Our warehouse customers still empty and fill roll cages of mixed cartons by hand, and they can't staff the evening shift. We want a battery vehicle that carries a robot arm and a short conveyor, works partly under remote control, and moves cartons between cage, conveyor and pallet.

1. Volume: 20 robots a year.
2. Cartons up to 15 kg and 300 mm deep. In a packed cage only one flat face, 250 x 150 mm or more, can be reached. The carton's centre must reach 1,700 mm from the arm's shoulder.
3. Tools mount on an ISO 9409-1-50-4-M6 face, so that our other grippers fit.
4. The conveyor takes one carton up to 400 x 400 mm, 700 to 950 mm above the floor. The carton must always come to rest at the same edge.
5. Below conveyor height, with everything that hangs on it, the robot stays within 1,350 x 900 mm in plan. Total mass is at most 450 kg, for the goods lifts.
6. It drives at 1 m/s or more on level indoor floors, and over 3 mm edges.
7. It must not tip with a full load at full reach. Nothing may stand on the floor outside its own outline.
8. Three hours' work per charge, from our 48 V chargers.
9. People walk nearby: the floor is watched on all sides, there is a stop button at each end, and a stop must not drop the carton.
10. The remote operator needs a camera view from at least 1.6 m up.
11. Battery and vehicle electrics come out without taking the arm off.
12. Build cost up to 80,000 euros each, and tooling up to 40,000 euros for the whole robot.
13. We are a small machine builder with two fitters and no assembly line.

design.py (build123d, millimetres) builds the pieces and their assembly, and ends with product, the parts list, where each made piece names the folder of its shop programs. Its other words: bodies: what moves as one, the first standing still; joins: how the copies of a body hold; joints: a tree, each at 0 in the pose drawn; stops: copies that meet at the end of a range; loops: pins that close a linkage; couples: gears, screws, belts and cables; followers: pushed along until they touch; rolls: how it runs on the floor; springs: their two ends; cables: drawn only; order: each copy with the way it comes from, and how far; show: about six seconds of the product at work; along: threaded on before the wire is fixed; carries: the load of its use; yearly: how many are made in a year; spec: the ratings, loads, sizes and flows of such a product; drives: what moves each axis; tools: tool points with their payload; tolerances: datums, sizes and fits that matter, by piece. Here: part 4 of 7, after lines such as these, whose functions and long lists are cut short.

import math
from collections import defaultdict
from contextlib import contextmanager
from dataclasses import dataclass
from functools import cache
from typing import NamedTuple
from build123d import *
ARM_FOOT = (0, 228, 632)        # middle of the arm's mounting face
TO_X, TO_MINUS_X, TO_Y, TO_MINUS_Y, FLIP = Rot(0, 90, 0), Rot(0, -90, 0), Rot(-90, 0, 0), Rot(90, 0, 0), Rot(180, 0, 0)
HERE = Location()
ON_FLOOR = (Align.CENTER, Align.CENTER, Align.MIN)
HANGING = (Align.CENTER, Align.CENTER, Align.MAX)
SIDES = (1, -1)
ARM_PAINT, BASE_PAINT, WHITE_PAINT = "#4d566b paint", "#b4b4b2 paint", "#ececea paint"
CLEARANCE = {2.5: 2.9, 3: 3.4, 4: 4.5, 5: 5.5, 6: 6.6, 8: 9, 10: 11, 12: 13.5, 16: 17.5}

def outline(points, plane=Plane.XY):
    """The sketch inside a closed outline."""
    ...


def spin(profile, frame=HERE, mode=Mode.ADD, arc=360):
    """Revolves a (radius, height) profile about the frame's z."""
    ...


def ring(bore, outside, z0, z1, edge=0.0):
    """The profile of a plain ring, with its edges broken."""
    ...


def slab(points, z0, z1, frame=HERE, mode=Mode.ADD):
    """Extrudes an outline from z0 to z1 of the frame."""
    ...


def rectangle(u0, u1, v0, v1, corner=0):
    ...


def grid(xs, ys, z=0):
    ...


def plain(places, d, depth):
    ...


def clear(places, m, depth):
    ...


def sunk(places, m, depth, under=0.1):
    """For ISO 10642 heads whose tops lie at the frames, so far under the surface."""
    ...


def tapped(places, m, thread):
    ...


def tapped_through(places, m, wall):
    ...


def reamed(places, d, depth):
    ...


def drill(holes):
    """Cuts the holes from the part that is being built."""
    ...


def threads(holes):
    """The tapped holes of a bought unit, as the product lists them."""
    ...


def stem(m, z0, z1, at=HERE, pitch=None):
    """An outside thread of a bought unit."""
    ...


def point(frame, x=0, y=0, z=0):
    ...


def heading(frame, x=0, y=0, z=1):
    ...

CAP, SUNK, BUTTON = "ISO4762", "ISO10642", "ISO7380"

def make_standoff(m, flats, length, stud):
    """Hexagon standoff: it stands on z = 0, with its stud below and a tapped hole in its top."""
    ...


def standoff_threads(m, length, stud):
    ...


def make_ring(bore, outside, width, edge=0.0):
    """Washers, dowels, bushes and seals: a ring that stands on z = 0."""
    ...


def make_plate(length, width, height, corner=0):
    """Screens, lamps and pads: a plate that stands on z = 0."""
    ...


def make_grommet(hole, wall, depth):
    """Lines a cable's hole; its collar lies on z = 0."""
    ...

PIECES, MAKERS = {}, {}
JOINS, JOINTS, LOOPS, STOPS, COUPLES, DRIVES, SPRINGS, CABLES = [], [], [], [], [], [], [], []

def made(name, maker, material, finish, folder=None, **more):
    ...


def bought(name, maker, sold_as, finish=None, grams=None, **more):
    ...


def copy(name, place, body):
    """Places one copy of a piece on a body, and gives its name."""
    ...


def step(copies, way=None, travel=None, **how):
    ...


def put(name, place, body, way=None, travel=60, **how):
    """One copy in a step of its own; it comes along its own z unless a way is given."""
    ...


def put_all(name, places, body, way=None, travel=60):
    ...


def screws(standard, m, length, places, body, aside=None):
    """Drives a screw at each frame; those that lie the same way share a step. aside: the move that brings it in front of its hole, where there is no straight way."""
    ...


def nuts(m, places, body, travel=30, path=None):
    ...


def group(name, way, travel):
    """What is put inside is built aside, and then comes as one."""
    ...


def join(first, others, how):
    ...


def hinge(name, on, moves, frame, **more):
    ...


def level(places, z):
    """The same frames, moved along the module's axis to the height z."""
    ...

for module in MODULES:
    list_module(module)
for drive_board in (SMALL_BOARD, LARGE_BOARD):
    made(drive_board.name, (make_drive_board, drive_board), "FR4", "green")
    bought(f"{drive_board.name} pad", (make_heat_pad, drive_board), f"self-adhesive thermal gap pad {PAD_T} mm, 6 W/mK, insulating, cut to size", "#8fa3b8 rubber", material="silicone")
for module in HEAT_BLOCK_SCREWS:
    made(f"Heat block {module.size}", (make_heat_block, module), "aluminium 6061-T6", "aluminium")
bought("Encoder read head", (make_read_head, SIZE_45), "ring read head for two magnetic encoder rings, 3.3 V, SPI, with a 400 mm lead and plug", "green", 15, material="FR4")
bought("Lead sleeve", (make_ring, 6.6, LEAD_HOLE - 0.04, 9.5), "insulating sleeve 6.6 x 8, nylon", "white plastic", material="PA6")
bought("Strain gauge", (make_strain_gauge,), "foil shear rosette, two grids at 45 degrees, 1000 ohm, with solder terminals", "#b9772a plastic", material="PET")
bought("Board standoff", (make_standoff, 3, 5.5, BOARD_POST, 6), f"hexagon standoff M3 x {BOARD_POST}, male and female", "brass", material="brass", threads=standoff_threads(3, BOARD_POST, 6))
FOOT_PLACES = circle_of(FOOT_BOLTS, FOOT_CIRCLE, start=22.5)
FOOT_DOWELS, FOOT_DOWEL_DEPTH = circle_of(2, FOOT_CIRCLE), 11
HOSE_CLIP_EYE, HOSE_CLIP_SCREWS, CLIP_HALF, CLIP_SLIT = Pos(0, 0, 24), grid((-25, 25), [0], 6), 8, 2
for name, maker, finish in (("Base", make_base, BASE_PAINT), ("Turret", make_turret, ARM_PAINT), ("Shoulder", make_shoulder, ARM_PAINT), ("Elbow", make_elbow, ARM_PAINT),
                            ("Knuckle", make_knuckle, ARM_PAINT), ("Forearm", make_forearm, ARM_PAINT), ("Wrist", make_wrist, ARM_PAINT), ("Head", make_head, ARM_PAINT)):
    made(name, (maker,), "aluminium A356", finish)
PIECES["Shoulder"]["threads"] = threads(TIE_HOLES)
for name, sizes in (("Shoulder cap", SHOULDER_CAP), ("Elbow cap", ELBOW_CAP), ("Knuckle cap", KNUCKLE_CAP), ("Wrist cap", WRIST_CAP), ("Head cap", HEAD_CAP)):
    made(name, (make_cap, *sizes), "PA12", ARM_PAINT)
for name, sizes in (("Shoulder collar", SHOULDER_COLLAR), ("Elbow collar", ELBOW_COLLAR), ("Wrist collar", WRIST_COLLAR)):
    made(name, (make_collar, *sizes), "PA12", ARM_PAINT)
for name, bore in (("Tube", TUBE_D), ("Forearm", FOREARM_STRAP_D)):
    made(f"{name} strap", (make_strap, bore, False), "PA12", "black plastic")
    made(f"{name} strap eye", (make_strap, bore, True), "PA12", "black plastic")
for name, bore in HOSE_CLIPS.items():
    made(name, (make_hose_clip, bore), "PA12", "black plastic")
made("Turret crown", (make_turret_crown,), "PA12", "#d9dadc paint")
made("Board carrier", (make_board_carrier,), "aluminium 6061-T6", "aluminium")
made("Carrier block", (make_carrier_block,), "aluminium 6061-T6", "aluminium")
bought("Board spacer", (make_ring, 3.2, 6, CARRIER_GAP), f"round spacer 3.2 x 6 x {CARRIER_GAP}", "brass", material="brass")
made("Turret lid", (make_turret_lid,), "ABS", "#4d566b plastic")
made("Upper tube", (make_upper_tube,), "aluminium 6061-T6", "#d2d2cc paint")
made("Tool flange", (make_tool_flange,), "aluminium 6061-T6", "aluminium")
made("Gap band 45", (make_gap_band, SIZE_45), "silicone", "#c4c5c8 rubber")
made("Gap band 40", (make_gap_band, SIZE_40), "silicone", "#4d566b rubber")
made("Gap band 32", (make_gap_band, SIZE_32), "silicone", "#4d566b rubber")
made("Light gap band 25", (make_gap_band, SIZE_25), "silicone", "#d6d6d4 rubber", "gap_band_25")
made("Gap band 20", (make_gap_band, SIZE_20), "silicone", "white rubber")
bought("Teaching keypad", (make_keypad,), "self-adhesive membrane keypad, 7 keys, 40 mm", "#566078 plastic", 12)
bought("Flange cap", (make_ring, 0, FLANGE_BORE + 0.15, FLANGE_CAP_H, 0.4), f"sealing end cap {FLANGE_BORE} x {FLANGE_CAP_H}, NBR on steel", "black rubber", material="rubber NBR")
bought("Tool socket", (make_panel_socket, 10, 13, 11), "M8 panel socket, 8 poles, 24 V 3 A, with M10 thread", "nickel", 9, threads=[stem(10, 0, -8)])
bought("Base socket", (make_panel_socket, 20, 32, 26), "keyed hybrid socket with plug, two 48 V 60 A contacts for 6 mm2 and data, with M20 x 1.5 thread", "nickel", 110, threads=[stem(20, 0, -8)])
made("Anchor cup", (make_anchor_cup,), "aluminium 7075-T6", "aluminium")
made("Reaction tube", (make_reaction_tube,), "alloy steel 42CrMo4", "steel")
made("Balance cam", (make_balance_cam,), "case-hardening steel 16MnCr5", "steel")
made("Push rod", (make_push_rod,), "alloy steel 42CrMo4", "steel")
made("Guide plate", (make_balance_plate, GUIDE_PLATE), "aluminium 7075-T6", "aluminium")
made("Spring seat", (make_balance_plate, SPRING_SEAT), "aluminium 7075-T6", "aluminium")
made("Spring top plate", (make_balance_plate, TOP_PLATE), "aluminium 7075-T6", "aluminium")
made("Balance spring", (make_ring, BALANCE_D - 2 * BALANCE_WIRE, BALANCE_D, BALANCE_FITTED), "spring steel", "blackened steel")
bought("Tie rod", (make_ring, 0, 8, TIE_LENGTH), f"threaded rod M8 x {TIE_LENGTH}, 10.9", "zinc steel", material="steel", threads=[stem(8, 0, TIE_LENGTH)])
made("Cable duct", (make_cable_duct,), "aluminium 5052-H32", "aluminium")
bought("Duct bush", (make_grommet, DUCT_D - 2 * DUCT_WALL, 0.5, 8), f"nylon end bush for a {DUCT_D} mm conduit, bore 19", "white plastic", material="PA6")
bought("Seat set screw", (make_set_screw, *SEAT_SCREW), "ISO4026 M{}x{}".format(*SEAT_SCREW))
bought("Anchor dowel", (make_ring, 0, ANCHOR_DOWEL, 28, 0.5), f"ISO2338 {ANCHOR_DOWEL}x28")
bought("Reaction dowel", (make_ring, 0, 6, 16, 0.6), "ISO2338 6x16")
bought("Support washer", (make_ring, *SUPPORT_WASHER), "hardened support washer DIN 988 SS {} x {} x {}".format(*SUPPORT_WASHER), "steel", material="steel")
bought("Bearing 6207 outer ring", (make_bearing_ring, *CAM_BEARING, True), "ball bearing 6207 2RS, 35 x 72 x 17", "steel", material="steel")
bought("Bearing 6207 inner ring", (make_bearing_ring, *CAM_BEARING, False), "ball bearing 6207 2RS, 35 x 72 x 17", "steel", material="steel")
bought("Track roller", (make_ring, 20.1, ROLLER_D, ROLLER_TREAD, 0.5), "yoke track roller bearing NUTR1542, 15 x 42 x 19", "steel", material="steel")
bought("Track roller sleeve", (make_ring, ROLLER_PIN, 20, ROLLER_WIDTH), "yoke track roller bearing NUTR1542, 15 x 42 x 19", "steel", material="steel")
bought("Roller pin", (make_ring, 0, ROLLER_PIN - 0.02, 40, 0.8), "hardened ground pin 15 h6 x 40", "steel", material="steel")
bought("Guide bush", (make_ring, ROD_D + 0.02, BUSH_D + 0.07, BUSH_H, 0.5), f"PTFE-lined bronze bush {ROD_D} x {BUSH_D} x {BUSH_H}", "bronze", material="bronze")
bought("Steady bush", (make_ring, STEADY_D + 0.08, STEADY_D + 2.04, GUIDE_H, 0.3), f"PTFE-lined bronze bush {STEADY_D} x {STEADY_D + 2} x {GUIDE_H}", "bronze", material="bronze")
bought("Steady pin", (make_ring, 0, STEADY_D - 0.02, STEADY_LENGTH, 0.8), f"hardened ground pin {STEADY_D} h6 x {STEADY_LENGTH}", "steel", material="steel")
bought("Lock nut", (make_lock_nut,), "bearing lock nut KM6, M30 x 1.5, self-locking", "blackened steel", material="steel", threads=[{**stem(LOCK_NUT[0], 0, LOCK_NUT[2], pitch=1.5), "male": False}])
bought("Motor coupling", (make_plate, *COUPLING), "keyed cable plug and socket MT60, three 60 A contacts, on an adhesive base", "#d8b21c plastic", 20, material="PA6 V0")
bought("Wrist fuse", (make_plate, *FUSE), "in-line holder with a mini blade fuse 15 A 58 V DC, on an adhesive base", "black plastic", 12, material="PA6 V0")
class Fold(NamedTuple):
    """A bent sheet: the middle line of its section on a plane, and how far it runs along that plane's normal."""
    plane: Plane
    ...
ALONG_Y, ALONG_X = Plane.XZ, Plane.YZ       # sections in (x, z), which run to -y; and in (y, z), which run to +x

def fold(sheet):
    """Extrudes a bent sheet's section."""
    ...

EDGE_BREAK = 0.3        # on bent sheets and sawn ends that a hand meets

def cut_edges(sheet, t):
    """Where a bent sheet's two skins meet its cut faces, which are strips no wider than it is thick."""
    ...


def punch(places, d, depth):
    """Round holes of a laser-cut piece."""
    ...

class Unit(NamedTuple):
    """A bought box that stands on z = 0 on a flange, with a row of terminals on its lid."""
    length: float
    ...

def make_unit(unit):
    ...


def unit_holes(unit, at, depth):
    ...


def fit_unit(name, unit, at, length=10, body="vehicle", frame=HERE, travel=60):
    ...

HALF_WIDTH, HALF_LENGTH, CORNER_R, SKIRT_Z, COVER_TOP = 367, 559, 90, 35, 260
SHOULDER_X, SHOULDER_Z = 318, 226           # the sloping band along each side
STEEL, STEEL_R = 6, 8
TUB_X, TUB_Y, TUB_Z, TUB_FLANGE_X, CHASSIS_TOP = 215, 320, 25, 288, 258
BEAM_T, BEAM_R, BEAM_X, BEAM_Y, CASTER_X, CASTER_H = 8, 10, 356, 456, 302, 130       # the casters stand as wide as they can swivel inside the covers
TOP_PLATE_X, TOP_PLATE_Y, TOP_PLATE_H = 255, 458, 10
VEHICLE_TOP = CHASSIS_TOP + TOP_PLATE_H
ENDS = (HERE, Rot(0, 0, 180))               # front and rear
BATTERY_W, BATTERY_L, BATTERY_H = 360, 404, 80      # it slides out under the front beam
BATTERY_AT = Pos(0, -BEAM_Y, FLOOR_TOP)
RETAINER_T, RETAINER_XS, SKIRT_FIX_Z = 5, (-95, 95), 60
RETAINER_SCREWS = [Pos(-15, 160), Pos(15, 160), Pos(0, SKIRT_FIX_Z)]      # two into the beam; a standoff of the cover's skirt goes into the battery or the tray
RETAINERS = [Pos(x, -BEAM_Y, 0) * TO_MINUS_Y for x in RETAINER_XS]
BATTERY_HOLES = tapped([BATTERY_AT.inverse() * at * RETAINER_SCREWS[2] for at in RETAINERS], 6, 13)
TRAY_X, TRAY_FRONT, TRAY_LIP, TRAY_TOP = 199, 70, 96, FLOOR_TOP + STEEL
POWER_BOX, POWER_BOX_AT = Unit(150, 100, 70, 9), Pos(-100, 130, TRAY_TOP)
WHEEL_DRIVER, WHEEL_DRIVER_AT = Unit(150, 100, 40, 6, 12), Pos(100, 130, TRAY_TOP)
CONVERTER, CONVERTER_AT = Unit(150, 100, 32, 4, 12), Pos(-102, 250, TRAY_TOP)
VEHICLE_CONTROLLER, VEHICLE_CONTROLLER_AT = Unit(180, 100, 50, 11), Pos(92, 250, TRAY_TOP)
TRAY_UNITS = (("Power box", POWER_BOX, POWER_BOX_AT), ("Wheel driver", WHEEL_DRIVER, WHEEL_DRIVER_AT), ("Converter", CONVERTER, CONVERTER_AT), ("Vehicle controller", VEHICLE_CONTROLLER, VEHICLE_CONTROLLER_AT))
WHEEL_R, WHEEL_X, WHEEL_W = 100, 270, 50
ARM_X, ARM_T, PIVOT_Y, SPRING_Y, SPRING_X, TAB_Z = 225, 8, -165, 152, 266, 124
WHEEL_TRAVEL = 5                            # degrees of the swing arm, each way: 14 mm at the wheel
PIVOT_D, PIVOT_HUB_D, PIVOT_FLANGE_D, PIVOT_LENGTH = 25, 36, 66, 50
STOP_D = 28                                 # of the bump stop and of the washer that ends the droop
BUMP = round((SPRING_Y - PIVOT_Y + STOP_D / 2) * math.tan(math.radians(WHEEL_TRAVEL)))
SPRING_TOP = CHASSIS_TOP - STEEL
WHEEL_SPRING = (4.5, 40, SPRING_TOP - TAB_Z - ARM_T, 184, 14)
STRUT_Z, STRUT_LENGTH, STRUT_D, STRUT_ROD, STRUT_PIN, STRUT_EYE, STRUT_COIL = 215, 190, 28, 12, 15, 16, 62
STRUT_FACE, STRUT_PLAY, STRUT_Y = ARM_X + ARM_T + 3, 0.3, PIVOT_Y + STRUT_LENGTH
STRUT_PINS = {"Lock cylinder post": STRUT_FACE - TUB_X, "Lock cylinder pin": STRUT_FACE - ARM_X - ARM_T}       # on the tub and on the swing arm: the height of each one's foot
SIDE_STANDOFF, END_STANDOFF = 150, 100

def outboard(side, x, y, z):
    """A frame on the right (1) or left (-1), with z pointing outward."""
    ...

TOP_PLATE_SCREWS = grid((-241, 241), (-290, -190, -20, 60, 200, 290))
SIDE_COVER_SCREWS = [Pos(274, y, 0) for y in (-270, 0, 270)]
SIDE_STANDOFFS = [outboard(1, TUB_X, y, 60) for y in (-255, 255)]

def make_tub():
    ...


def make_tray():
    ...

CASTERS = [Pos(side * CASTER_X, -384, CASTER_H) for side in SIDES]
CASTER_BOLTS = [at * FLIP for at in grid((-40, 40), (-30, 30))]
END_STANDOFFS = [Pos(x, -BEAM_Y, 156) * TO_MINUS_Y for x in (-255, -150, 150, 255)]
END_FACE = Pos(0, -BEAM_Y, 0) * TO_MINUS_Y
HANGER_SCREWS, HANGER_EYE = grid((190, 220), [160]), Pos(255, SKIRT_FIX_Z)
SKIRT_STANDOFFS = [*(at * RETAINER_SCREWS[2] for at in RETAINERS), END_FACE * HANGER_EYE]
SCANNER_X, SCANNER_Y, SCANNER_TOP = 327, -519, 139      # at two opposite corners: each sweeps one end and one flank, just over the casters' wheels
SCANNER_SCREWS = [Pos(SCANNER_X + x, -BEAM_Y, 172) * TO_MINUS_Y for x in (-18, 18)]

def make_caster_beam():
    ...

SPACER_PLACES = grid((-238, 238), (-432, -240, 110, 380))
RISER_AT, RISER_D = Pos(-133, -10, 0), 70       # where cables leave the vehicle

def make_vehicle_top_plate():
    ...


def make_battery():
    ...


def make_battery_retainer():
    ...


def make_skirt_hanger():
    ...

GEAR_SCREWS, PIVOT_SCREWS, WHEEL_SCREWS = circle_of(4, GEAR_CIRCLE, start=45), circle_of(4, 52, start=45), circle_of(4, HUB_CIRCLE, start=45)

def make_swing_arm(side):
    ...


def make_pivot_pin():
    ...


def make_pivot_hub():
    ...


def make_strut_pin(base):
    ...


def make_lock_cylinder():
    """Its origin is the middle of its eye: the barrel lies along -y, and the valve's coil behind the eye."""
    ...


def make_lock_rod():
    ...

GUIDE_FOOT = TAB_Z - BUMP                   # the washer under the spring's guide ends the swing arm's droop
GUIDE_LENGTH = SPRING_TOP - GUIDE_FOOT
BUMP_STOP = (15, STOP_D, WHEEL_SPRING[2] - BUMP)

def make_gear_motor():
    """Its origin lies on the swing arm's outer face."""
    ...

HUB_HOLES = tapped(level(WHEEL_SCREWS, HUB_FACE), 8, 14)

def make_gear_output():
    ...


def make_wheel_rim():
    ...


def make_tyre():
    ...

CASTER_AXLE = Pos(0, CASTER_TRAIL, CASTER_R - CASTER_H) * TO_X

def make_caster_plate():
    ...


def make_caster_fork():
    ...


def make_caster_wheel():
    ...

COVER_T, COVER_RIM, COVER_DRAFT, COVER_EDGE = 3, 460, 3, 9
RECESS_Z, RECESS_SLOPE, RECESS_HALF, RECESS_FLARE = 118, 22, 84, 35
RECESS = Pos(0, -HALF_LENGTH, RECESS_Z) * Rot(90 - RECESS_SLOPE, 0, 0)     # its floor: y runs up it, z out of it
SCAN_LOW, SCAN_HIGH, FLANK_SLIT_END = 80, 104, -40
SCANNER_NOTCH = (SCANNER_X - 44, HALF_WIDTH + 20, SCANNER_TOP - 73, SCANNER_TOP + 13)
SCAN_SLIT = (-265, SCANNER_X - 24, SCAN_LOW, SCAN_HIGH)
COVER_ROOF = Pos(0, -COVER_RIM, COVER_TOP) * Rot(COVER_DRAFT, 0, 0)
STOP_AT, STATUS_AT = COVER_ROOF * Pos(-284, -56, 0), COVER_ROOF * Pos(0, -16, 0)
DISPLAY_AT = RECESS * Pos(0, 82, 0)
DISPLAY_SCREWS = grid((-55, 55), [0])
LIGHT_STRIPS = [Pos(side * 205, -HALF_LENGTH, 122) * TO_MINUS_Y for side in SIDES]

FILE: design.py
END_COVER_HOLES = (clear([at * Pos(0, 0, HALF_LENGTH - BEAM_Y) for at in END_STANDOFFS + SKIRT_STANDOFFS], 6, COVER_T) + plain([STOP_AT], 22.5, COVER_T) + plain([STATUS_AT, *LIGHT_STRIPS], 6, COVER_T)
                   + plain([DISPLAY_AT], 20, COVER_T) + clear([DISPLAY_AT * at for at in DISPLAY_SCREWS], 4, COVER_T))


@cache
def end_cover_body(inset, rim=COVER_RIM):
    """The front cover as a solid, so far inside its skin; with the sheet's thickness, the forming tool."""
    lean, x, y = math.tan(math.radians(COVER_DRAFT)), HALF_WIDTH - inset, HALF_LENGTH - inset
    at_rim, at_front = x + (COVER_RIM - rim) * lean, x - (y - COVER_RIM) * lean
    band = math.degrees(math.atan2(COVER_TOP - SHOULDER_Z, HALF_WIDTH - SHOULDER_X))
    with BuildPart() as scoop:
        with Locations(RECESS * Pos(0, 0, -inset)):
            Box(600, 500, 150, align=ON_FLOOR)
        for side in SIDES:
            split(bisect_by=Plane(RECESS * Pos(side * RECESS_HALF, 0, 0) * Rot(0, side * (90 + RECESS_FLARE), 0)).offset(inset), keep=Keep.BOTTOM)
    with BuildPart() as body:
        slab([(-at_rim, -rim), (-at_front, -y, CORNER_R - inset), (at_front, -y, CORNER_R - inset), (at_rim, -rim)], 0, 300)
        limits = [COVER_ROOF, Pos(0, -COVER_RIM, SKIRT_Z) * Rot(180 - COVER_DRAFT, 0, 0)]
        limits += [Pos(side * SHOULDER_X, -COVER_RIM, COVER_TOP) * Rot(0, side * band, 0) * Rot(COVER_DRAFT, 0, 0) for side in SIDES]
        for limit in limits:
            split(bisect_by=Plane(limit).offset(-inset), keep=Keep.BOTTOM)
        fillet([e for e in body.edges() if not (abs((e @ 0.5).Y + rim) < 1e-6 or abs((e % 0.5).Z) > 0.999)], COVER_EDGE - inset)
        add(scoop.part, mode=Mode.SUBTRACT)
    return body.part


@cache
def make_end_cover():
    with BuildPart() as cover:
        add(end_cover_body(0))
        add(end_cover_body(COVER_T, COVER_RIM - 10), mode=Mode.SUBTRACT)
        slab(rectangle(*SCAN_SLIT, 8), HALF_LENGTH - 20, HALF_LENGTH + 1, ALONG_Y.location, Mode.SUBTRACT)
        slab(rectangle(*SCANNER_NOTCH, 10), COVER_RIM - 1, HALF_LENGTH + 1, ALONG_Y.location, Mode.SUBTRACT)
        drill(END_COVER_HOLES)
    return cover.part


SIDE_COVER = Fold(ALONG_Y, [(TOP_PLATE_X + 2, COVER_TOP - 1), (SHOULDER_X - 0.3, COVER_TOP - 1), (HALF_WIDTH - 1, SHOULDER_Z - 0.5), (HALF_WIDTH - 1, SKIRT_Z)], 2, 4, 1 - COVER_RIM, COVER_RIM - 1)


@cache
def make_side_cover():
    with BuildPart() as cover:
        fold(SIDE_COVER)
        slab(rectangle(-HALF_LENGTH, FLANK_SLIT_END, SCAN_LOW, SCAN_HIGH, 8), HALF_WIDTH - 3, HALF_WIDTH + 1, ALONG_X.location, Mode.SUBTRACT)
        chamfer(cut_edges(cover, SIDE_COVER.t), EDGE_BREAK)
        punch(level(SIDE_COVER_SCREWS, COVER_TOP), 6, 3)
        punch([at * Pos(0, 0, SIDE_STANDOFF) for at in SIDE_STANDOFFS], 7, 3)
    return cover.part


SCANNER_BRACKET = Fold(ALONG_X, [(-BEAM_Y - 1.5, 184), (-BEAM_Y - 1.5, SCANNER_TOP + 1.5), (SCANNER_Y - 14, SCANNER_TOP + 1.5)], 3, 3, SCANNER_X - 36, SCANNER_X + 36)
SCANNER_AT, SCANNER_FIXINGS = Pos(SCANNER_X, SCANNER_Y, SCANNER_TOP), grid((-25, 25), [0])


@cache
def make_scanner_bracket():
    with BuildPart() as bracket:
        fold(SCANNER_BRACKET)
        punch(SCANNER_SCREWS + [SCANNER_AT * at for at in SCANNER_FIXINGS], 5.5, 4)
        punch([SCANNER_AT * Pos(0, 10, 0)], 16, 4)
    return bracket.part


@cache
def make_scanner():
    with BuildPart() as scanner:
        slab(rectangle(-40, 40, -40, 40, 10), -32, 0)
        spin([(0, -32), (36, -32), (30, -62), (35, -62), (35, -68, -2), (0, -68)])
        drill(tapped(SCANNER_FIXINGS, 5, 9))
    return scanner.part


@cache
def make_display():
    with BuildPart() as display:
        slab(rectangle(-74, 74, -54, 54, 5), 0, 9)
        slab(rectangle(-58, 58, -40, 38), 8, 9, mode=Mode.SUBTRACT)
        drill(tapped([at * FLIP for at in DISPLAY_SCREWS], 4, 5))
    return display.part


@cache
def make_stop_body(panel):
    """An emergency stop for a 22 mm hole: collar, neck, and the thread and contacts under the panel."""
    with BuildPart() as stop:
        spin([(0, 6), (14, 6), (15, 2), (27, 2), (27, 0), (11, 0), (11, -panel - 26), (0, -panel - 26)])
    return stop.part


@cache
def make_stop_knob(d):
    with BuildPart() as knob:
        spin([(0, 0), (d / 3, 0), (d / 3, 8), (d / 2, 11), (d / 2, 19, 4), (0, 22)])
    return knob.part


WHEEL_DRIVE = "wheel gear motor, brushless 48 V 400 W, planetary gearbox 25:1, with brake and encoder"
CASTER = "swivel castor 80 x 32, polyurethane, 230 kg, plate 100 x 82, with a spring-applied lock of wheel and swivel that 24 V 6 W releases"
LOCK_CYLINDER = "hydraulic locking cylinder, 24 stroke, holds 5 kN both ways, with bushed 15 mm eyes and a valve that 24 V 6 W opens"
STOP_BUTTON = "emergency stop button 22 mm, two break contacts, 24 V 3 A"
CHASSIS_PAINT = "#3b3d40 paint"
made("Tub", (make_tub,), "mild steel S235", CHASSIS_PAINT)
made("Caster beam", (make_caster_beam,), "mild steel S235", CHASSIS_PAINT)
made("Electrics tray", (make_tray,), "mild steel S235", "zinc steel")
made("Vehicle top plate", (make_vehicle_top_plate,), "mild steel S235", "#a9a9a7 paint")
made("Right swing arm", (make_swing_arm, 1), "mild steel S235", "zinc steel")
made("Left swing arm", (make_swing_arm, -1), "mild steel S235", "zinc steel")
made("Pivot pin", (make_pivot_pin,), "alloy steel 42CrMo4", "steel")
made("Pivot hub", (make_pivot_hub,), "phosphor bronze", "bronze")
made("Battery retainer", (make_battery_retainer,), "mild steel S235", "zinc steel")
made("Skirt hanger", (make_skirt_hanger,), "mild steel S235", "zinc steel")
for name, base in STRUT_PINS.items():
    made(name, (make_strut_pin, base), "alloy steel 42CrMo4", "steel")
made("Bump stop", (make_ring, *BUMP_STOP), "ABS", "black plastic")
made("Wheel spring", (make_ring, WHEEL_SPRING[1] - 2 * WHEEL_SPRING[0], *WHEEL_SPRING[1:3]), "spring steel", "blackened steel")
made("End cover", (make_end_cover,), "ABS", "#ececea plastic")
made("Side cover", (make_side_cover,), "aluminium 5052-H32", WHITE_PAINT)
made("Scanner bracket", (make_scanner_bracket,), "mild steel S235", "zinc steel")
bought("Wheel motor", (make_gear_motor,), WHEEL_DRIVE, "black paint", 4600, material="aluminium")
bought("Wheel motor output", (make_gear_output,), WHEEL_DRIVE, "steel", 1100, material="steel", threads=threads(HUB_HOLES))
bought("Wheel rim", (make_wheel_rim,), "drive wheel 200 x 50, polyurethane on aluminium", "aluminium", material="aluminium")
bought("Tyre", (make_tyre,), "drive wheel 200 x 50, polyurethane on aluminium", "#d9772b rubber", material="TPU")
bought("Caster plate", (make_caster_plate,), CASTER, "zinc steel", material="steel")
bought("Caster fork", (make_caster_fork,), CASTER, "zinc steel", material="steel")
bought("Caster wheel", (make_caster_wheel,), CASTER, "#55585c plastic", 450, material="PA6")
bought("Lock cylinder", (make_lock_cylinder,), LOCK_CYLINDER, "black paint", 520, material="steel")
bought("Lock cylinder rod", (make_lock_rod,), LOCK_CYLINDER, "chrome", material="steel")
bought("Large washer M8", (make_ring, 8.4, 24, 2), "washer ISO 7093 M8, 8.4 x 24 x 2", "zinc steel", material="steel")
bought("Riser grommet", (make_grommet, RISER_D, 2.5, TOP_PLATE_H), f"flanged rubber cable bush for a {RISER_D} mm hole", "black rubber", material="rubber EPDM")
bought("Large washer M12", (make_ring, 13, 37, 3), "washer ISO 7093 M12, 13 x 37 x 3", "zinc steel", material="steel")
bought("Heavy washer M6", (make_ring, 6.4, STOP_D, 4), "heavy washer M6, 6.4 x 28 x 4", "zinc steel", material="steel")
bought("Large washer M6", (make_ring, 6.4, 18, 1.6), "washer ISO 7093 M6, 6.4 x 18 x 1.6", "zinc steel", material="steel")
bought("Battery", (make_battery,), "lithium iron phosphate battery pack 48 V 42 Ah, 100 A, with fuse, protection circuit and thermistor", "#27313f paint", 24000, material="steel", threads=threads(BATTERY_HOLES))
bought("Power box", (make_unit, POWER_BOX), "DC distribution box 48 V 100 A with main contactor, fuses, charging input and two safety contactors", "#8a8d90 plastic", 1400, material="PC V0")
bought("Wheel driver", (make_unit, WHEEL_DRIVER), "two-channel brushless motor driver 48 V 2 x 30 A, with brake outputs and safe torque off", "blackened steel", 700, material="aluminium")
bought("Converter", (make_unit, CONVERTER), "DC/DC converter 48 V to 24 V 15 A", "aluminium", 600, material="aluminium")
bought("Vehicle controller", (make_unit, VEHICLE_CONTROLLER), "navigation and safety controller 24 V 15 W", "#d8b21c plastic", 800, material="aluminium")
bought("Laser scanner", (make_scanner,), "safety laser scanner, 275 degrees, 3 m protective field, 24 V 4 W", "#202124 plastic", 670, material="PC", threads=threads(tapped(SCANNER_FIXINGS, 5, 9)))
bought("Display", (make_display,), "touch panel 5 inch, 24 V 4 W", "#4a4440 plastic", 220, material="ABS", threads=threads(tapped([at * FLIP for at in DISPLAY_SCREWS], 4, 5)))
bought("Display glass", (make_plate, 113, 75, 0.8), "touch panel 5 inch, 24 V 4 W", "#aebccd plastic", 20, material="glass")
bought("Status bar", (make_plate, 186, 22, 3, 3), "self-adhesive LED charge indicator 24 V 1 W", "black plastic", 20, material="PC")
bought("Light strip", (make_plate, 130, 9, 2.5, 2), "self-adhesive LED strip 24 V 1 W, blue", "#3f9bd8 plastic", 6, material="silicone")
bought("Stop button", (make_stop_body, COVER_T), STOP_BUTTON, "#e3c84a plastic", 40, material="PA6")
bought("Stop knob", (make_stop_knob, 40), STOP_BUTTON, "#d8241c plastic", 12, material="PA6")
bought("Ring nut M22", (make_ring, 22, 30, 6), "ring nut M22 x 1.5", "black plastic", 3, material="PA6", threads=[{**stem(22, 0, 6, pitch=1.5), "male": False}])
PIECES["Stop button"]["threads"] = [stem(22, 0, -14, pitch=1.5)]
for name, length, stud in (("Side standoff", SIDE_STANDOFF, 7), ("End standoff", END_STANDOFF, 7), ("Skirt standoff", END_STANDOFF - RETAINER_T, 14), ("Spring guide", GUIDE_LENGTH, 6)):
    bought(name, (make_standoff, 6, 12, length, stud), f"hexagon standoff M6 x {length}, male and female", "zinc steel", material="steel", threads=standoff_threads(6, length, stud))


def fit_lock_cylinder(side, hand, swing):
    barrel, rod, outward = f"{hand} lock", f"{hand} lock rod", [side, 0, 0]
    anchor, eye = (outboard(side, STRUT_FACE + (STRUT_EYE + STRUT_PLAY) / 2, y, STRUT_Z) for y in (STRUT_Y, PIVOT_Y))
    put("Lock cylinder post", outboard(side, TUB_X, STRUT_Y, STRUT_Z), "vehicle")
    put("Lock cylinder pin", outboard(side, ARM_X + ARM_T, PIVOT_Y, STRUT_Z), swing)
    step([copy("Lock cylinder", anchor, barrel), copy("Lock cylinder rod", eye, rod)], outward, 60)
    for at, length, body in ((anchor, 55, "vehicle"), (eye, 30, swing)):
        end = at * Pos(0, 0, (STRUT_EYE + STRUT_PLAY) / 2)
        put("Large washer M8", end, body, travel=10)
        screws(CAP, 8, length, [end * Pos(0, 0, 2)], body)
    nuts(8, [outboard(side, TUB_X - STEEL, STRUT_Y, STRUT_Z) * FLIP], "vehicle")
    hinge(barrel, "vehicle", barrel, Pos(anchor.position) * TO_X)
    JOINTS.append({"name": rod, "type": "slide", "on": barrel, "moves": rod, "at": point(eye), "axis": [0, -1, 0], "range": [-12, 12]})
    LOOPS.append({"between": [rod, swing], "at": point(eye), "axis": [1, 0, 0]})


def build_drive(side, hand, tub):
    swing, wheel = f"{hand} swing arm", f"{hand} wheel"
    pivot, axle, outward = outboard(side, ARM_X, PIVOT_Y, WHEEL_R), outboard(side, ARM_X + ARM_T, 0, WHEEL_R), [side, 0, 0]
    put("Pivot pin", outboard(side, TUB_X, PIVOT_Y, WHEEL_R), "vehicle")
    with group(swing, outward, 120):
        arm = put(f"{hand.title()} swing arm", HERE, swing)
        put("Pivot hub", pivot, swing)
        screws(CAP, 6, 14, [pivot * at for at in level(PIVOT_SCREWS, ARM_T + 6)], swing)
    put("Large washer M12", pivot * Pos(0, 0, PIVOT_LENGTH), "vehicle", travel=10)
    screws(CAP, 12, 80, [pivot * Pos(0, 0, PIVOT_LENGTH + 3)], "vehicle")
    nuts(12, [outboard(side, TUB_X - STEEL, PIVOT_Y, WHEEL_R) * FLIP], "vehicle")
    motor, output = step([copy("Wheel motor", axle, swing), copy("Wheel motor output", axle, wheel)], outward, 200)
    screws(CAP, 8, 16, [axle * at for at in level(GEAR_SCREWS, 8)], swing)
    seat = Pos(side * SPRING_X, SPRING_Y, TAB_Z + ARM_T)
    with group(f"{hand} spring", outward, 60):
        spring = put("Wheel spring", seat, "vehicle")
        bump = put("Bump stop", seat * Pos(0, 0, BUMP), "vehicle", travel=130)
    join(tub, bump, "glue")
    put("Spring guide", Pos(side * SPRING_X, SPRING_Y, SPRING_TOP) * FLIP, "vehicle", travel=150)
    droop = put("Heavy washer M6", Pos(side * SPRING_X, SPRING_Y, GUIDE_FOOT) * FLIP, "vehicle", travel=10)
    screws(CAP, 6, 12, [Pos(side * SPRING_X, SPRING_Y, GUIDE_FOOT - 4) * FLIP], "vehicle")
    hinge(swing, "vehicle", swing, Pos(pivot.position) * TO_X, range=[-WHEEL_TRAVEL, WHEEL_TRAVEL])
    fit_lock_cylinder(side, hand, swing)
    rim_at = outboard(side, WHEEL_X, 0, WHEEL_R)
    _, tyre = step([copy("Wheel rim", rim_at, wheel), copy("Tyre", rim_at, wheel)], outward, 60)
    screws(CAP, 8, 20, [rim_at * at for at in level(WHEEL_SCREWS, 30)], wheel)
    hinge(wheel, swing, wheel, Pos(axle.position) * TO_X)
    STOPS.extend([{"joint": swing, "at": WHEEL_TRAVEL, "between": [arm, bump]}, {"joint": swing, "at": -WHEEL_TRAVEL, "between": [arm, droop]}])
    SPRINGS.append({"copy": spring, "from": [swing, point(seat)], "to": ["vehicle", point(seat, z=WHEEL_SPRING[2])]})
    DRIVES.append({"joint": wheel, "by": [motor, output], "rated": 28, "peak": 75, "speed": 690, "brake": True})
    return [wheel, tyre]


def build_caster(number, at):
    fork, wheel = f"caster fork {number}", f"caster wheel {number}"
    *_, tread = step([copy("Caster plate", at, "vehicle"), copy("Caster fork", at, fork), copy("Caster wheel", at * CASTER_AXLE, wheel)], [0, 0, -1], 20)
    screws(CAP, 8, 16, [at * bolt * Pos(0, 0, 5) for bolt in CASTER_BOLTS], "vehicle")
    hinge(fork, "vehicle", fork, at)
    hinge(wheel, fork, wheel, at * CASTER_AXLE)
    return [wheel, tread]


def build_end(end, front):
    out = heading(end, 0, -1, 0)
    with group(f"{'front' if front else 'rear'} scanner", out, 30):
        put("Scanner bracket", end, "vehicle")
        put("Laser scanner", end * SCANNER_AT, "vehicle", [0, 0, -1], 20)
        screws(CAP, 5, 10, [end * SCANNER_AT * at for at in level(SCANNER_FIXINGS, 3)], "vehicle")
    screws(CAP, 5, 10, [end * at * Pos(0, 0, 3) for at in SCANNER_SCREWS], "vehicle")
    put("Skirt hanger", end * END_FACE, "vehicle", travel=10)
    screws(CAP, 6, 14, [end * END_FACE * at for at in level(HANGER_SCREWS, RETAINER_T)], "vehicle")
    put_all("Skirt standoff", [end * at * Pos(0, 0, RETAINER_T) for at in SKIRT_STANDOFFS], "vehicle", travel=18)
    nuts(6, [end * END_FACE * HANGER_EYE * FLIP], "vehicle", 10)
    put_all("End standoff", [end * at for at in END_STANDOFFS], "vehicle", travel=12)
    with group(f"{'front' if front else 'rear'} cover", out, 120):
        cover = put("End cover", end, "vehicle")
        step([copy("Stop button", end * STOP_AT, "vehicle"), copy("Stop knob", end * STOP_AT * Pos(0, 0, 6), "vehicle")], heading(end * STOP_AT), 40)
        put("Ring nut M22", end * STOP_AT * Pos(0, 0, -COVER_T) * FLIP, "vehicle", travel=30)
        join(*step([copy("Display", end * DISPLAY_AT, "vehicle"), copy("Display glass", end * DISPLAY_AT * Pos(0, -1, 8), "vehicle")], heading(end * DISPLAY_AT), 20), "glue")
        screws(CAP, 4, 8, [end * DISPLAY_AT * at * Pos(0, 0, -COVER_T) * FLIP for at in DISPLAY_SCREWS], "vehicle")
        join(cover, [put("Status bar", end * STATUS_AT, "vehicle", travel=10), *put_all("Light strip", [end * at for at in LIGHT_STRIPS], "vehicle", travel=10)], "glue")
    washers = [end * at * Pos(0, 0, END_STANDOFF + COVER_T) for at in END_STANDOFFS + SKIRT_STANDOFFS]
    put_all("Large washer M6", washers, "vehicle", travel=10)
    screws(BUTTON, 6, 12, [at * Pos(0, 0, 1.6) for at in washers], "vehicle")
    put_all("Side standoff", [end * at for at in SIDE_STANDOFFS], "vehicle", travel=12)
    put("Side cover", end, "vehicle", heading(end, 1, 0, 0), 130)
    screws(BUTTON, 5, 8, [end * at for at in level(SIDE_COVER_SCREWS, COVER_TOP)], "vehicle")
    screws(BUTTON, 6, 12, [end * at * Pos(0, 0, SIDE_STANDOFF + 2) for at in SIDE_STANDOFFS], "vehicle")


def build_vehicle():
    tub = put("Tub", HERE, "vehicle")
    join(tub, [put("Caster beam", end, "vehicle", heading(end, 0, -1, 0), 20) for end in ENDS], "weld")     # MIG fillets
    wheels = [build_drive(1, "right", tub), build_drive(-1, "left", tub)]
    wheels += [build_caster(k + 1, Pos((end * at).position)) for k, (end, at) in enumerate((end, at) for end in ENDS for at in CASTERS)]
    join(put("Vehicle top plate", Pos(0, 0, CHASSIS_TOP), "vehicle", travel=20), put("Riser grommet", RISER_AT * Pos(0, 0, VEHICLE_TOP), "vehicle", travel=20), "glue")
    screws(CAP, 6, 16, level(TOP_PLATE_SCREWS, VEHICLE_TOP), "vehicle")
    put("Battery", BATTERY_AT, "vehicle", [0, -1, 0], BATTERY_L + 10)
    with group("electrics", [0, 1, 0], BEAM_Y - TRAY_FRONT + 10):
        put("Electrics tray", HERE, "vehicle")
        for name, unit, at in TRAY_UNITS:
            fit_unit(name, unit, at, 8)
    for end in ENDS:
        put_all("Battery retainer", [end * at for at in RETAINERS], "vehicle", travel=10)
        screws(CAP, 6, 14, [end * retainer * at for retainer in RETAINERS for at in level(RETAINER_SCREWS[:2], RETAINER_T)], "vehicle")
        build_end(end, end is HERE)
    return wheels


# ================================================================ Cabinet, pedestal and roller deck

CABINET_X, CABINET_FRONT, CABINET_REAR, CABINET_FLOOR, CABINET_TOP = 262.5, -520, 35, 315, 740
MOUNT_T, MOUNT_REAR, SKIN_T, END_CAP_T = 10, 530, 1.5, 3
SECTION_W, SECTION_H, CORE_D = 40, 20, 4.2
RAIL_Z = CABINET_TOP - SECTION_W / 2
POST_LENGTH, CROSS_LENGTH, SIDE_LENGTH, STUB_LENGTH = CABINET_TOP - SECTION_W - CABINET_FLOOR, 2 * (CABINET_X - END_CAP_T), CABINET_REAR - CABINET_FRONT - 2 * SECTION_H, 115
POST_X, INNER_CORE, OUTER_CORE = CABINET_X - SECTION_W / 2, CABINET_X - 30, CABINET_X - 10
RAIL_YS = (CABINET_FRONT + SECTION_H / 2, CABINET_REAR - SECTION_H / 2)
POSTS, STUB_POST = grid((-POST_X, POST_X), RAIL_YS, CABINET_FLOOR), Pos(POST_X, MOUNT_REAR - SECTION_H / 2, CABINET_FLOOR)
CORES = grid((-10, 10), [0])
SLOT = [(-3, 0), (-3, 1.8), (-5.5, 1.8), (-5.5, 3.4), (-2.9, 6), (2.9, 6), (5.5, 3.4), (5.5, 1.8), (3, 1.8), (3, 0)]      # 20 series, slot 6: along the face, and depth
SECTION_VOID = [(2.5, -7.9), (2.5, -3.9), (5.5, -1.5), (5.5, 1.5), (2.5, 3.9), (2.5, 7.9), (-2.5, 7.9), (-2.5, 3.9), (-5.5, 1.5), (-5.5, -1.5), (-2.5, -3.9), (-2.5, -7.9)]


def section_outline():
    a, b = SECTION_W / 2, SECTION_H / 2
    half = [(1 - a, -b), *[(x + s, d - b) for x in (-10, 10) for s, d in SLOT], (a - 1, -b), (a, 1 - b), *[(a - d, s) for s, d in SLOT], (a, b - 1)]
    return half + [(-x, -y) for x, y in half]


def section_holes(length, crossed):
    """Tapped cores at both ends, or for the front and rear rails the cross holes of the corner screws."""
    if not crossed:
        return tapped([end * at for end in (FLIP, Pos(0, 0, length)) for at in CORES], 5, 18)
    inner, outer = ([length / 2 + side * core for side in SIDES] for core in (INNER_CORE, OUTER_CORE))
    return clear([Pos(-SECTION_W / 2, 0, z) * TO_MINUS_X for z in inner], 5, SECTION_W) + sunk([Pos(x, 0.1 - SECTION_H / 2, z) * TO_MINUS_Y for x in (-10, 10) for z in outer], 5, SECTION_H)


@cache
def make_section(length, crossed=False):
    with BuildPart() as section:
        slab(section_outline(), 0, length)
        slab(SECTION_VOID, 0, length, mode=Mode.SUBTRACT)
        punch(CORES, CORE_D, length)
        drill(section_holes(length, crossed))
    return section.part


@cache
def make_slot_nut():
    """Its origin lies on the section's face, with x along the slot."""
    with BuildPart() as nut:
        slab([(-2.8, -0.6), (-2.8, -1.8), (-5.2, -1.8), (-5.2, -3.3), (-2.8, -5.7), (2.8, -5.7), (5.2, -3.3), (5.2, -1.8), (2.8, -1.8), (2.8, -0.6)], -5, 5, ALONG_X.location)
        punch([HERE], 4, 6)
    return nut.part


@cache
def make_end_cap():
    with BuildPart() as cap:
        slab(rectangle(-SECTION_W / 2, SECTION_W / 2, -SECTION_H / 2, SECTION_H / 2, 1.5), 0, END_CAP_T)
        with Locations(CORES):
            Cylinder(CORE_D / 2 + 0.02, 4, align=HANGING)
    return cap.part


GUSSET_LEG, GUSSET_W, GUSSET_T, GUSSET_HOLE = 28, 18, 4.5, 18
# In each corner of the two open sides: y runs along the floor or the rail, z along the post
GUSSETS = [Pos(side * OUTER_CORE, y, z) * turn for side in SIDES for y, z, turn in
           ((CABINET_FRONT + SECTION_H, CABINET_FLOOR, HERE), (CABINET_REAR - SECTION_H, CABINET_FLOOR, Rot(0, 0, 180)),
            (CABINET_FRONT + SECTION_H, CABINET_TOP - SECTION_W, Rot(0, 180, 0)), (CABINET_REAR - SECTION_H, CABINET_TOP - SECTION_W, FLIP))]
LOW_GUSSETS, HIGH_GUSSETS = ([at for at in GUSSETS if heading(at)[2] * side > 0] for side in SIDES)
GUSSET_FOOT, GUSSET_BACK = Pos(0, GUSSET_HOLE, 0) * Rot(0, 0, 90), Pos(0, 0, GUSSET_HOLE) * TO_Y * Rot(0, 0, 90)


@cache
def make_gusset():
    with BuildPart() as gusset:
        slab([(0, 0), (GUSSET_LEG, 0), (GUSSET_LEG, GUSSET_T), (GUSSET_T, GUSSET_LEG), (0, GUSSET_LEG)], -GUSSET_W / 2, GUSSET_W / 2, ALONG_X.location)
        slab(rectangle(GUSSET_T, GUSSET_LEG, GUSSET_T, GUSSET_LEG), 2.5 - GUSSET_W / 2, GUSSET_W / 2 - 2.5, ALONG_X.location, Mode.SUBTRACT)
        punch([GUSSET_FOOT, GUSSET_BACK], CLEARANCE[4], GUSSET_T)
    return gusset.part


# ---- Air supply and electrics on the mounting plate

TANK_R, TANK_HALF, TANK_DOME = 124, 240, 62
TANK_AT = Pos(6, -350, 508)
# Its two saddles are screwed sideways to angles, which go on the plate first
SADDLE_X, SADDLE_T, SADDLE_HALF, ANGLE_T, TANK_FLOOR = 150, 8, 76, 5, CABINET_FLOOR - TANK_AT.position.Z
TANK_ANGLE = Fold(ALONG_Y, [(SADDLE_X + ANGLE_T / 2, TANK_FLOOR + 56), (SADDLE_X + ANGLE_T / 2, TANK_FLOOR + ANGLE_T / 2), (SADDLE_X + 48, TANK_FLOOR + ANGLE_T / 2)], ANGLE_T, 5, -SADDLE_HALF, SADDLE_HALF)
TANK_FEET, SADDLE_SCREWS = grid([SADDLE_X + 32], (-54, 54), TANK_FLOOR), [outboard(1, SADDLE_X, y, TANK_FLOOR + 40) for y in (-54, 54)]
TANK_HOLES = tapped([end * at for end in ENDS for at in SADDLE_SCREWS], 8, SADDLE_T)
TANK_PORTS = [Pos(x, 0, TANK_R + 16) for x in (170, 120, 60, -150)]
COMPRESSORS = [Pos(74, y, CABINET_FLOOR) for y in (-165, -47)]
COMPRESSOR_FEET, COMPRESSOR_AXIS, BARREL_X = grid((-156, 156), (-45, 45)), 85, 100
BARREL_Z, HEAD_Z, OUTLET_Z = 150, 202, 240
CRANKCASE_BOLTS = [(side * y, z) for side in SIDES for y, z in ((30, 34), (44, COMPRESSOR_AXIS), (32, 138))]
REGULATOR, REGULATOR_AT = Unit(70, 60, 130, 2), Pos(-170, -150, CABINET_FLOOR) * Rot(0, 0, 90)
ARM_CONTROLLER, ARM_CONTROLLER_AT = Unit(350, 240, 200, 8, 16, 6), Pos(0, ARM_FOOT[1], CABINET_FLOOR)
COMPUTER, COMPUTER_AT = Unit(230, 100, 70, 4, 18), Pos(0, 472, CABINET_FLOOR) * Rot(0, 0, 180)

TERMINAL_STRIP, TERMINAL_STRIP_AT = Unit(96, 18, 12, 5, screw=4), Pos(OUTER_CORE, CABINET_REAR - SECTION_H, 608) * TO_MINUS_Y * Rot(0, 0, 90)
ROUTER, ROUTER_AT = Unit(70, 40, 42, 1, screw=4), Pos(OUTER_CORE, MOUNT_REAR, 372) * TO_Y * Rot(0, 0, 90)


@cache
def make_tank():
    """Air receiver with dished ends, weld beads, four ports, a drain cock and two saddles."""
    with BuildPart() as tank:
        for side in SIDES:
            slab(rectangle(-SADDLE_HALF, SADDLE_HALF, TANK_FLOOR, 0), side * (SADDLE_X - SADDLE_T), side * SADDLE_X, ALONG_X.location)
        for inset, mode in ((0, Mode.ADD), (2.5, Mode.SUBTRACT)):
            end = [(0, TANK_HALF + TANK_DOME - inset), (54.4, TANK_HALF + TANK_DOME - inset, 200 - inset), (TANK_R - inset, TANK_HALF + 26 - 0.6 * inset, 42 - inset)]
            spin(end + [(r, -z, *fillet_r) for r, z, *fillet_r in reversed(end)], TO_X, mode)
        for side in SIDES:
            spin([(TANK_R - 1, -5), (TANK_R + 2.5, -4, 2), (TANK_R + 2.5, 4, 2), (TANK_R - 1, 5)], Pos(side * (TANK_HALF - 18), 0, 0) * TO_X)
        spin([(0, 1), (10, 1), (10, -10), (7, -10), (7, -16), (11, -16), (11, -38, -2), (0, -38)], Pos(0, 0, -TANK_R))
        spin([(0, 0), (7, 0), (7, 24), (14, 24), (14, 30, -1), (0, 30)], Pos(0, 0, -TANK_R - 27) * TO_MINUS_Y)
        for port in TANK_PORTS:
            spin(ring(0, 20, -17.5, 0), port)
            spin(ring(0, 8, -22, 0), port, Mode.SUBTRACT)
        drill(TANK_HOLES)
    return tank.part


@cache
def make_tank_angle():
    with BuildPart() as angle:
        fold(TANK_ANGLE)
        punch(TANK_FEET + SADDLE_SCREWS, CLEARANCE[8], ANGLE_T + 1)
    return angle.part


@cache
def make_compressor():
    """Motor with a crankcase, a finned barrel and a head at each end, on four feet."""
    with BuildPart() as pump:
        spin(ring(0, 100, -70, 70, 3), Pos(0, 0, COMPRESSOR_AXIS) * TO_X)
        for side in SIDES:
            slab([(-36, 14, 6), (36, 14, 6), (54, COMPRESSOR_AXIS, 40), (42, BARREL_Z, 6), (-42, BARREL_Z, 6), (-54, COMPRESSOR_AXIS, 40)], side * 62, side * 142, ALONG_X.location)
            slab(rectangle(side * 100, side * 168, -56, 56, 8), 12, 18)
            spin(ring(0, 70, 0, 5, 2), outboard(side, 142, 0, COMPRESSOR_AXIS))
            for y, z in CRANKCASE_BOLTS:
                spin(ring(0, 9, 0, 3, 1), outboard(side, 142, y, z))
        with Locations(COMPRESSOR_FEET):
            Cylinder(11, 12, align=ON_FLOOR)
        punch(COMPRESSOR_FEET, CLEARANCE[5], 18)
        with BuildSketch(Plane.XY.offset(BARREL_Z)):
            with Locations((BARREL_X, 0), (-BARREL_X, 0)):
                Circle(34)
                with PolarLocations(36, 16):
                    Rectangle(10, 3)
        extrude(amount=HEAD_Z - BARREL_Z)
        for side in SIDES:
            slab(rectangle(side * BARREL_X - 43, side * BARREL_X + 43, -43, 43, 12), HEAD_Z, HEAD_Z + 26)
            spin(ring(0, 16, HEAD_Z + 26, OUTLET_Z), Pos(side * BARREL_X, 0, 0))
            spin(ring(0, 14, -BARREL_X, BARREL_X), Pos(0, side * 22, HEAD_Z + 13) * TO_X)
    return pump.part


# ---- Pedestal

PEDESTAL_T, PEDESTAL_R, PEDESTAL_X, PEDESTAL_PLATE_H, FLANGE_W = 5, 6, 212, 20, 47
PEDESTAL_FRONT, PEDESTAL_REAR, PEDESTAL_TAIL, PEDESTAL_TOP = 62, 385, 505, ARM_FOOT[2] - PEDESTAL_PLATE_H
PEDESTAL_LOW, PEDESTAL_HIGH = CABINET_FLOOR + PEDESTAL_T / 2, PEDESTAL_TOP - PEDESTAL_T / 2
CROSS_WALL_Y, CROSS_WALL_X = 138, 160
CROSS_WALLS = [Pos(0, ARM_FOOT[1], 0) * end for end in ENDS]
CROSS_WALL = Fold(ALONG_X, [(-CROSS_WALL_Y - FLANGE_W, PEDESTAL_LOW), (-CROSS_WALL_Y, PEDESTAL_LOW), (-CROSS_WALL_Y, PEDESTAL_HIGH), (FLANGE_W - CROSS_WALL_Y, PEDESTAL_HIGH)], PEDESTAL_T, PEDESTAL_R, -CROSS_WALL_X, CROSS_WALL_X)
CROSS_FEET, CROSS_HEADS = grid((-130, 0, 130), [-CROSS_WALL_Y - 29]), grid((-138, 138), [29 - CROSS_WALL_Y])
WALL_FEET, WALL_HEADS = grid((-241, 241), (245, 480)), grid((29 - PEDESTAL_X, PEDESTAL_X - 29), (90, 180, 270, 360))
PENDANT_BRACKET_Y, PENDANT_YAW, PENDANT_ROLL = 290, 16, -38
PENDANT_FIXINGS = [outboard(1, PEDESTAL_X + PEDESTAL_T / 2, PENDANT_BRACKET_Y + 92, z) for z in (395, 455)]
MAIN_SWITCH_AT, CHARGE_SOCKET_AT = (outboard(-1, PEDESTAL_X + PEDESTAL_T / 2, y, 560) for y in (270, 330))
PANEL_THREAD = 14
DRIVER_HOLES, DRIVER_D = level([ARM_CONTROLLER_AT * at for at in ARM_CONTROLLER.screws()], PEDESTAL_TOP), 12       # over the controller's screws
LOOP_CLIP_AT = Pos(205, 222, ARM_FOOT[2])


def pedestal_wall_fold(side):
    return Fold(ALONG_Y, [(side * CABINET_X, PEDESTAL_LOW), (side * PEDESTAL_X, PEDESTAL_LOW), (side * PEDESTAL_X, PEDESTAL_HIGH), (side * (PEDESTAL_X - FLANGE_W), PEDESTAL_HIGH)],
                PEDESTAL_T, PEDESTAL_R, -PEDESTAL_TAIL, -PEDESTAL_FRONT)


def pedestal_wall_holes(side):
    return clear([at for at in level(WALL_HEADS, PEDESTAL_TOP) if at.position.X * side > 0], 8, PEDESTAL_T) + (tapped_through(PENDANT_FIXINGS, 5, PEDESTAL_T) if side > 0 else [])


@cache
def make_pedestal_wall(side):
    with BuildPart() as wall:
        fold(pedestal_wall_fold(side))
        slab([(PEDESTAL_REAR, PEDESTAL_TOP + 1), (PEDESTAL_REAR, PEDESTAL_TOP - 25), (PEDESTAL_TAIL, CABINET_FLOOR + STUB_LENGTH), (PEDESTAL_TAIL + 1, CABINET_FLOOR + STUB_LENGTH), (PEDESTAL_TAIL + 1, PEDESTAL_TOP + 1)],
             -CABINET_X, CABINET_X, ALONG_X.location, Mode.SUBTRACT)
        slab(rectangle(90, 200, 500, 575, 15), side * (PEDESTAL_X - 4), side * (PEDESTAL_X + 4), ALONG_X.location, Mode.SUBTRACT)
        chamfer(cut_edges(wall, PEDESTAL_T), EDGE_BREAK)
        punch(level(SPACER_PLACES, CABINET_FLOOR), CLEARANCE[8], PEDESTAL_T + 1)
        punch([MAIN_SWITCH_AT, CHARGE_SOCKET_AT], 22.5, PEDESTAL_T + 1)
        punch(level(WALL_FEET, CABINET_FLOOR), CLEARANCE[8], PEDESTAL_T + 1)
        punch(DRIVER_HOLES, DRIVER_D, PEDESTAL_T + 1)
        drill(pedestal_wall_holes(side))
    return wall.part


CROSS_WALL_HOLES = clear(level(CROSS_HEADS, PEDESTAL_TOP), 8, PEDESTAL_T)


@cache
def make_cross_wall():
    with BuildPart() as wall:
        fold(CROSS_WALL)
        slab(rectangle(-110, 110, 500, 580, 20), CROSS_WALL_Y - 4, CROSS_WALL_Y + 4, ALONG_Y.location, Mode.SUBTRACT)
        chamfer(cut_edges(wall, PEDESTAL_T), EDGE_BREAK)
        punch(level(CROSS_FEET, CABINET_FLOOR), CLEARANCE[8], PEDESTAL_T + 1)
        drill(CROSS_WALL_HOLES)
    return wall.part


PEDESTAL_SCREWS = WALL_HEADS + [wall * at for wall in CROSS_WALLS for at in CROSS_HEADS]
FOOT_ON_PLATE = Pos(0, ARM_FOOT[1], PEDESTAL_PLATE_H)
PEDESTAL_PLATE_HOLES = (tapped_through([FOOT_ON_PLATE * at for at in FOOT_PLACES], 10, PEDESTAL_PLATE_H) + reamed([FOOT_ON_PLATE * at for at in FOOT_DOWELS], 8, 10.5)
                        + clear(level(PEDESTAL_SCREWS, PEDESTAL_PLATE_H), 8, PEDESTAL_PLATE_H) + tapped(level([LOOP_CLIP_AT * at for at in HOSE_CLIP_SCREWS], PEDESTAL_PLATE_H), 3, 8))


@cache
def make_pedestal_plate():
    with BuildPart() as plate:
        slab(rectangle(-CABINET_X, CABINET_X, PEDESTAL_FRONT, PEDESTAL_REAR, 10), 0, PEDESTAL_PLATE_H)
        punch([FOOT_ON_PLATE], 190, PEDESTAL_PLATE_H)
        punch(level(DRIVER_HOLES, 0), 2 * DRIVER_D, PEDESTAL_PLATE_H)
        drill(PEDESTAL_PLATE_HOLES)
    return plate.part


POST_SCREWS = [post * core for post in [*POSTS, STUB_POST] for core in CORES]
MOUNT_HOLES = (clear(level(SPACER_PLACES, CABINET_FLOOR), 8, MOUNT_T) + tapped_through([TANK_AT * end * at for end in ENDS for at in TANK_FEET], 8, MOUNT_T)
               + tapped_through([at * GUSSET_FOOT for at in LOW_GUSSETS], 4, MOUNT_T) + tapped_through(level(WALL_FEET + [wall * at for wall in CROSS_WALLS for at in CROSS_FEET], CABINET_FLOOR), 8, MOUNT_T)
               + tapped_through([pump * at for pump in COMPRESSORS for at in COMPRESSOR_FEET], 5, MOUNT_T) + clear(POST_SCREWS, 5, MOUNT_T)
               + unit_holes(REGULATOR, REGULATOR_AT, MOUNT_T) + unit_holes(ARM_CONTROLLER, ARM_CONTROLLER_AT, MOUNT_T) + unit_holes(COMPUTER, COMPUTER_AT, MOUNT_T))
ARCH_HALF, ARCH_H = 108, 96
SPACER = (10, 36, CABINET_FLOOR - MOUNT_T - VEHICLE_TOP, 0.5)


@cache
def make_mounting_plate():
    """Carries cabinet and pedestal; its notch leaves the vehicle's status bar in view."""
    notch = [(-ARCH_HALF, CABINET_FRONT), (-ARCH_HALF, CABINET_FRONT + 50), (45 - ARCH_HALF, CABINET_FRONT + 95), (ARCH_HALF - 45, CABINET_FRONT + 95), (ARCH_HALF, CABINET_FRONT + 50), (ARCH_HALF, CABINET_FRONT)]
    with BuildPart() as plate:
        slab([(-CABINET_X, CABINET_FRONT, 2), *notch, (CABINET_X, CABINET_FRONT, 2), (CABINET_X, MOUNT_REAR, 2), (-CABINET_X, MOUNT_REAR, 2)], CABINET_FLOOR - MOUNT_T, CABINET_FLOOR)
        punch(level([RISER_AT], CABINET_FLOOR), RISER_D, MOUNT_T)
        drill(MOUNT_HOLES)
    return plate.part


# ---- Front panel and top sheet

PANEL_X, PANEL_H = 244, POST_LENGTH - 2
PANEL_AT = Pos(0, CABINET_FRONT, CABINET_FLOOR) * TO_MINUS_Y
PANEL_SCREWS = grid((-INNER_CORE, INNER_CORE), (68, 368))
CORNER_SCREWS = grid((-INNER_CORE, INNER_CORE), RAIL_YS)


@cache
def make_front_panel():
    with BuildPart() as panel:
        with BuildSketch():
            add(outline(rectangle(-PANEL_X, PANEL_X, 0, PANEL_H, 2)))
            with Locations((0, ARCH_H - ARCH_HALF - 1)):
                Circle(ARCH_HALF + 1, mode=Mode.SUBTRACT)
        extrude(amount=SKIN_T)
        punch(PANEL_SCREWS, CLEARANCE[4], SKIN_T)
    return panel.part


DECK_Y, DECK_TILT, DECK_T, DECK_HALF, DECK_WIDTH = -252, 5.2, 5, 260, 536
DECK = Pos(-6, DECK_Y, 798) * Rot(0, DECK_TILT, 0)      # top of the deck's plate
DECK_FOOT_YS = (DECK_Y - 218, DECK_Y + 218)
DECK_FOOT_SCREWS = grid([OUTER_CORE], [y + step_y for y in DECK_FOOT_YS for step_y in (-10, 10)])


@cache
def make_top_sheet():
    with BuildPart() as sheet:
        slab(rectangle(-CABINET_X, CABINET_X, CABINET_FRONT, CABINET_REAR, 2), 0, SKIN_T)
        punch(CORNER_SCREWS, CLEARANCE[5], SKIN_T)
        punch(DECK_FOOT_SCREWS, CLEARANCE[4], SKIN_T)
    return sheet.part


# ---- Roller deck: the arm holds a carton until it touches the stop rail along the low edge

TRACKS, TRACK_PITCH, WHEEL_PITCH, LONG_TRACK, SHORT_TRACK = 7, 80, 24.5, 21, 15
TRACK_W, TRACK_H, TRACK_T, TRACK_FOOT, SKATE_D, SKATE_W, SKATE_Z, AXLE_D = 22, 26, 1.2, 36, 23, 15, 22, 5
TRACK_START = 2 - DECK_HALF
TRACK_PLACES = [(Pos(TRACK_START, (k - TRACKS // 2) * TRACK_PITCH, 0), SHORT_TRACK if k == TRACKS // 2 else LONG_TRACK) for k in range(TRACKS)]
CRADLE_HALF, CRADLE_T, CROSS_ROLLER_D, CROSS_ROLLER_XS, NOTCH_X = 61, 2, 22, (140, 190, 240), 205
CRADLE = Fold(ALONG_X, [(1 - CRADLE_HALF, SKATE_Z + 8), (1 - CRADLE_HALF, 1), (CRADLE_HALF - 1, 1), (CRADLE_HALF - 1, SKATE_Z + 8)], CRADLE_T, 2, 122, 256)
CRADLE_SCREWS = grid([165], (-35, 35))
BAR_X, BAR_SIZE, BAR_Y = -228, 20, (CABINET_FRONT + CABINET_REAR) / 2 - DECK_Y
BAR_AT = Pos(BAR_X, BAR_Y, -DECK_T - BAR_SIZE / 2)
BAR_LENGTH = CABINET_REAR - CABINET_FRONT
BAR_SCREWS = grid([BAR_X], (-200, 40, 200))
FOOT_SCREW_X = 208
FOOT_TOP_SCREWS = grid([FOOT_SCREW_X], [y - DECK_Y + 22 * side for y, side in zip(DECK_FOOT_YS, SIDES)])


def track_screws(count):
    return [Pos(WHEEL_PITCH, -14.5, TRACK_T), Pos((count - 1) * WHEEL_PITCH, 14.5, TRACK_T)]


def skate_places(count):
    return [Pos((k + 0.5) * WHEEL_PITCH, 0, SKATE_Z) * TO_Y for k in range(count)]


@cache
def make_track(count):
    """The channel of a wheel track."""
    a, b = TRACK_W / 2, TRACK_W / 2 - TRACK_T
    half = [(TRACK_FOOT / 2, 0), (TRACK_FOOT / 2, TRACK_T), (a, TRACK_T), (a, TRACK_H), (b, TRACK_H), (b, TRACK_T)]
    with BuildPart() as track:
        slab(half + [(-y, z) for y, z in reversed(half)], 0, count * WHEEL_PITCH, ALONG_X.location)
        punch(skate_places(count), AXLE_D + 0.2, TRACK_W)
        punch(track_screws(count), CLEARANCE[3], TRACK_T)
    return track.part


@cache
def make_wheel_row(full):
    """The wheels that stand in line across the tracks, which a carton turns together; beyond the short track, the middle one is missing."""
    hub = TRACK_W / 2 - TRACK_T - 0.15
    half = [(SKATE_D / 2, SKATE_W / 2), (AXLE_D / 2, hub), (AXLE_D / 2, TRACK_W / 2 + 1.5), (0, TRACK_W / 2 + 1.5)]
    with BuildPart() as row:
        for at, count in TRACK_PLACES:
            if full or count == LONG_TRACK:
                spin(half + [(r, -z) for r, z in reversed(half)], Pos(0, 0, at.position.Y))
    return row.part


ROLLER_HALF = CRADLE_HALF - CRADLE_T
ROLLER_ENDS = [Pos(0, 0, ROLLER_HALF), Pos(0, 0, -ROLLER_HALF) * FLIP]
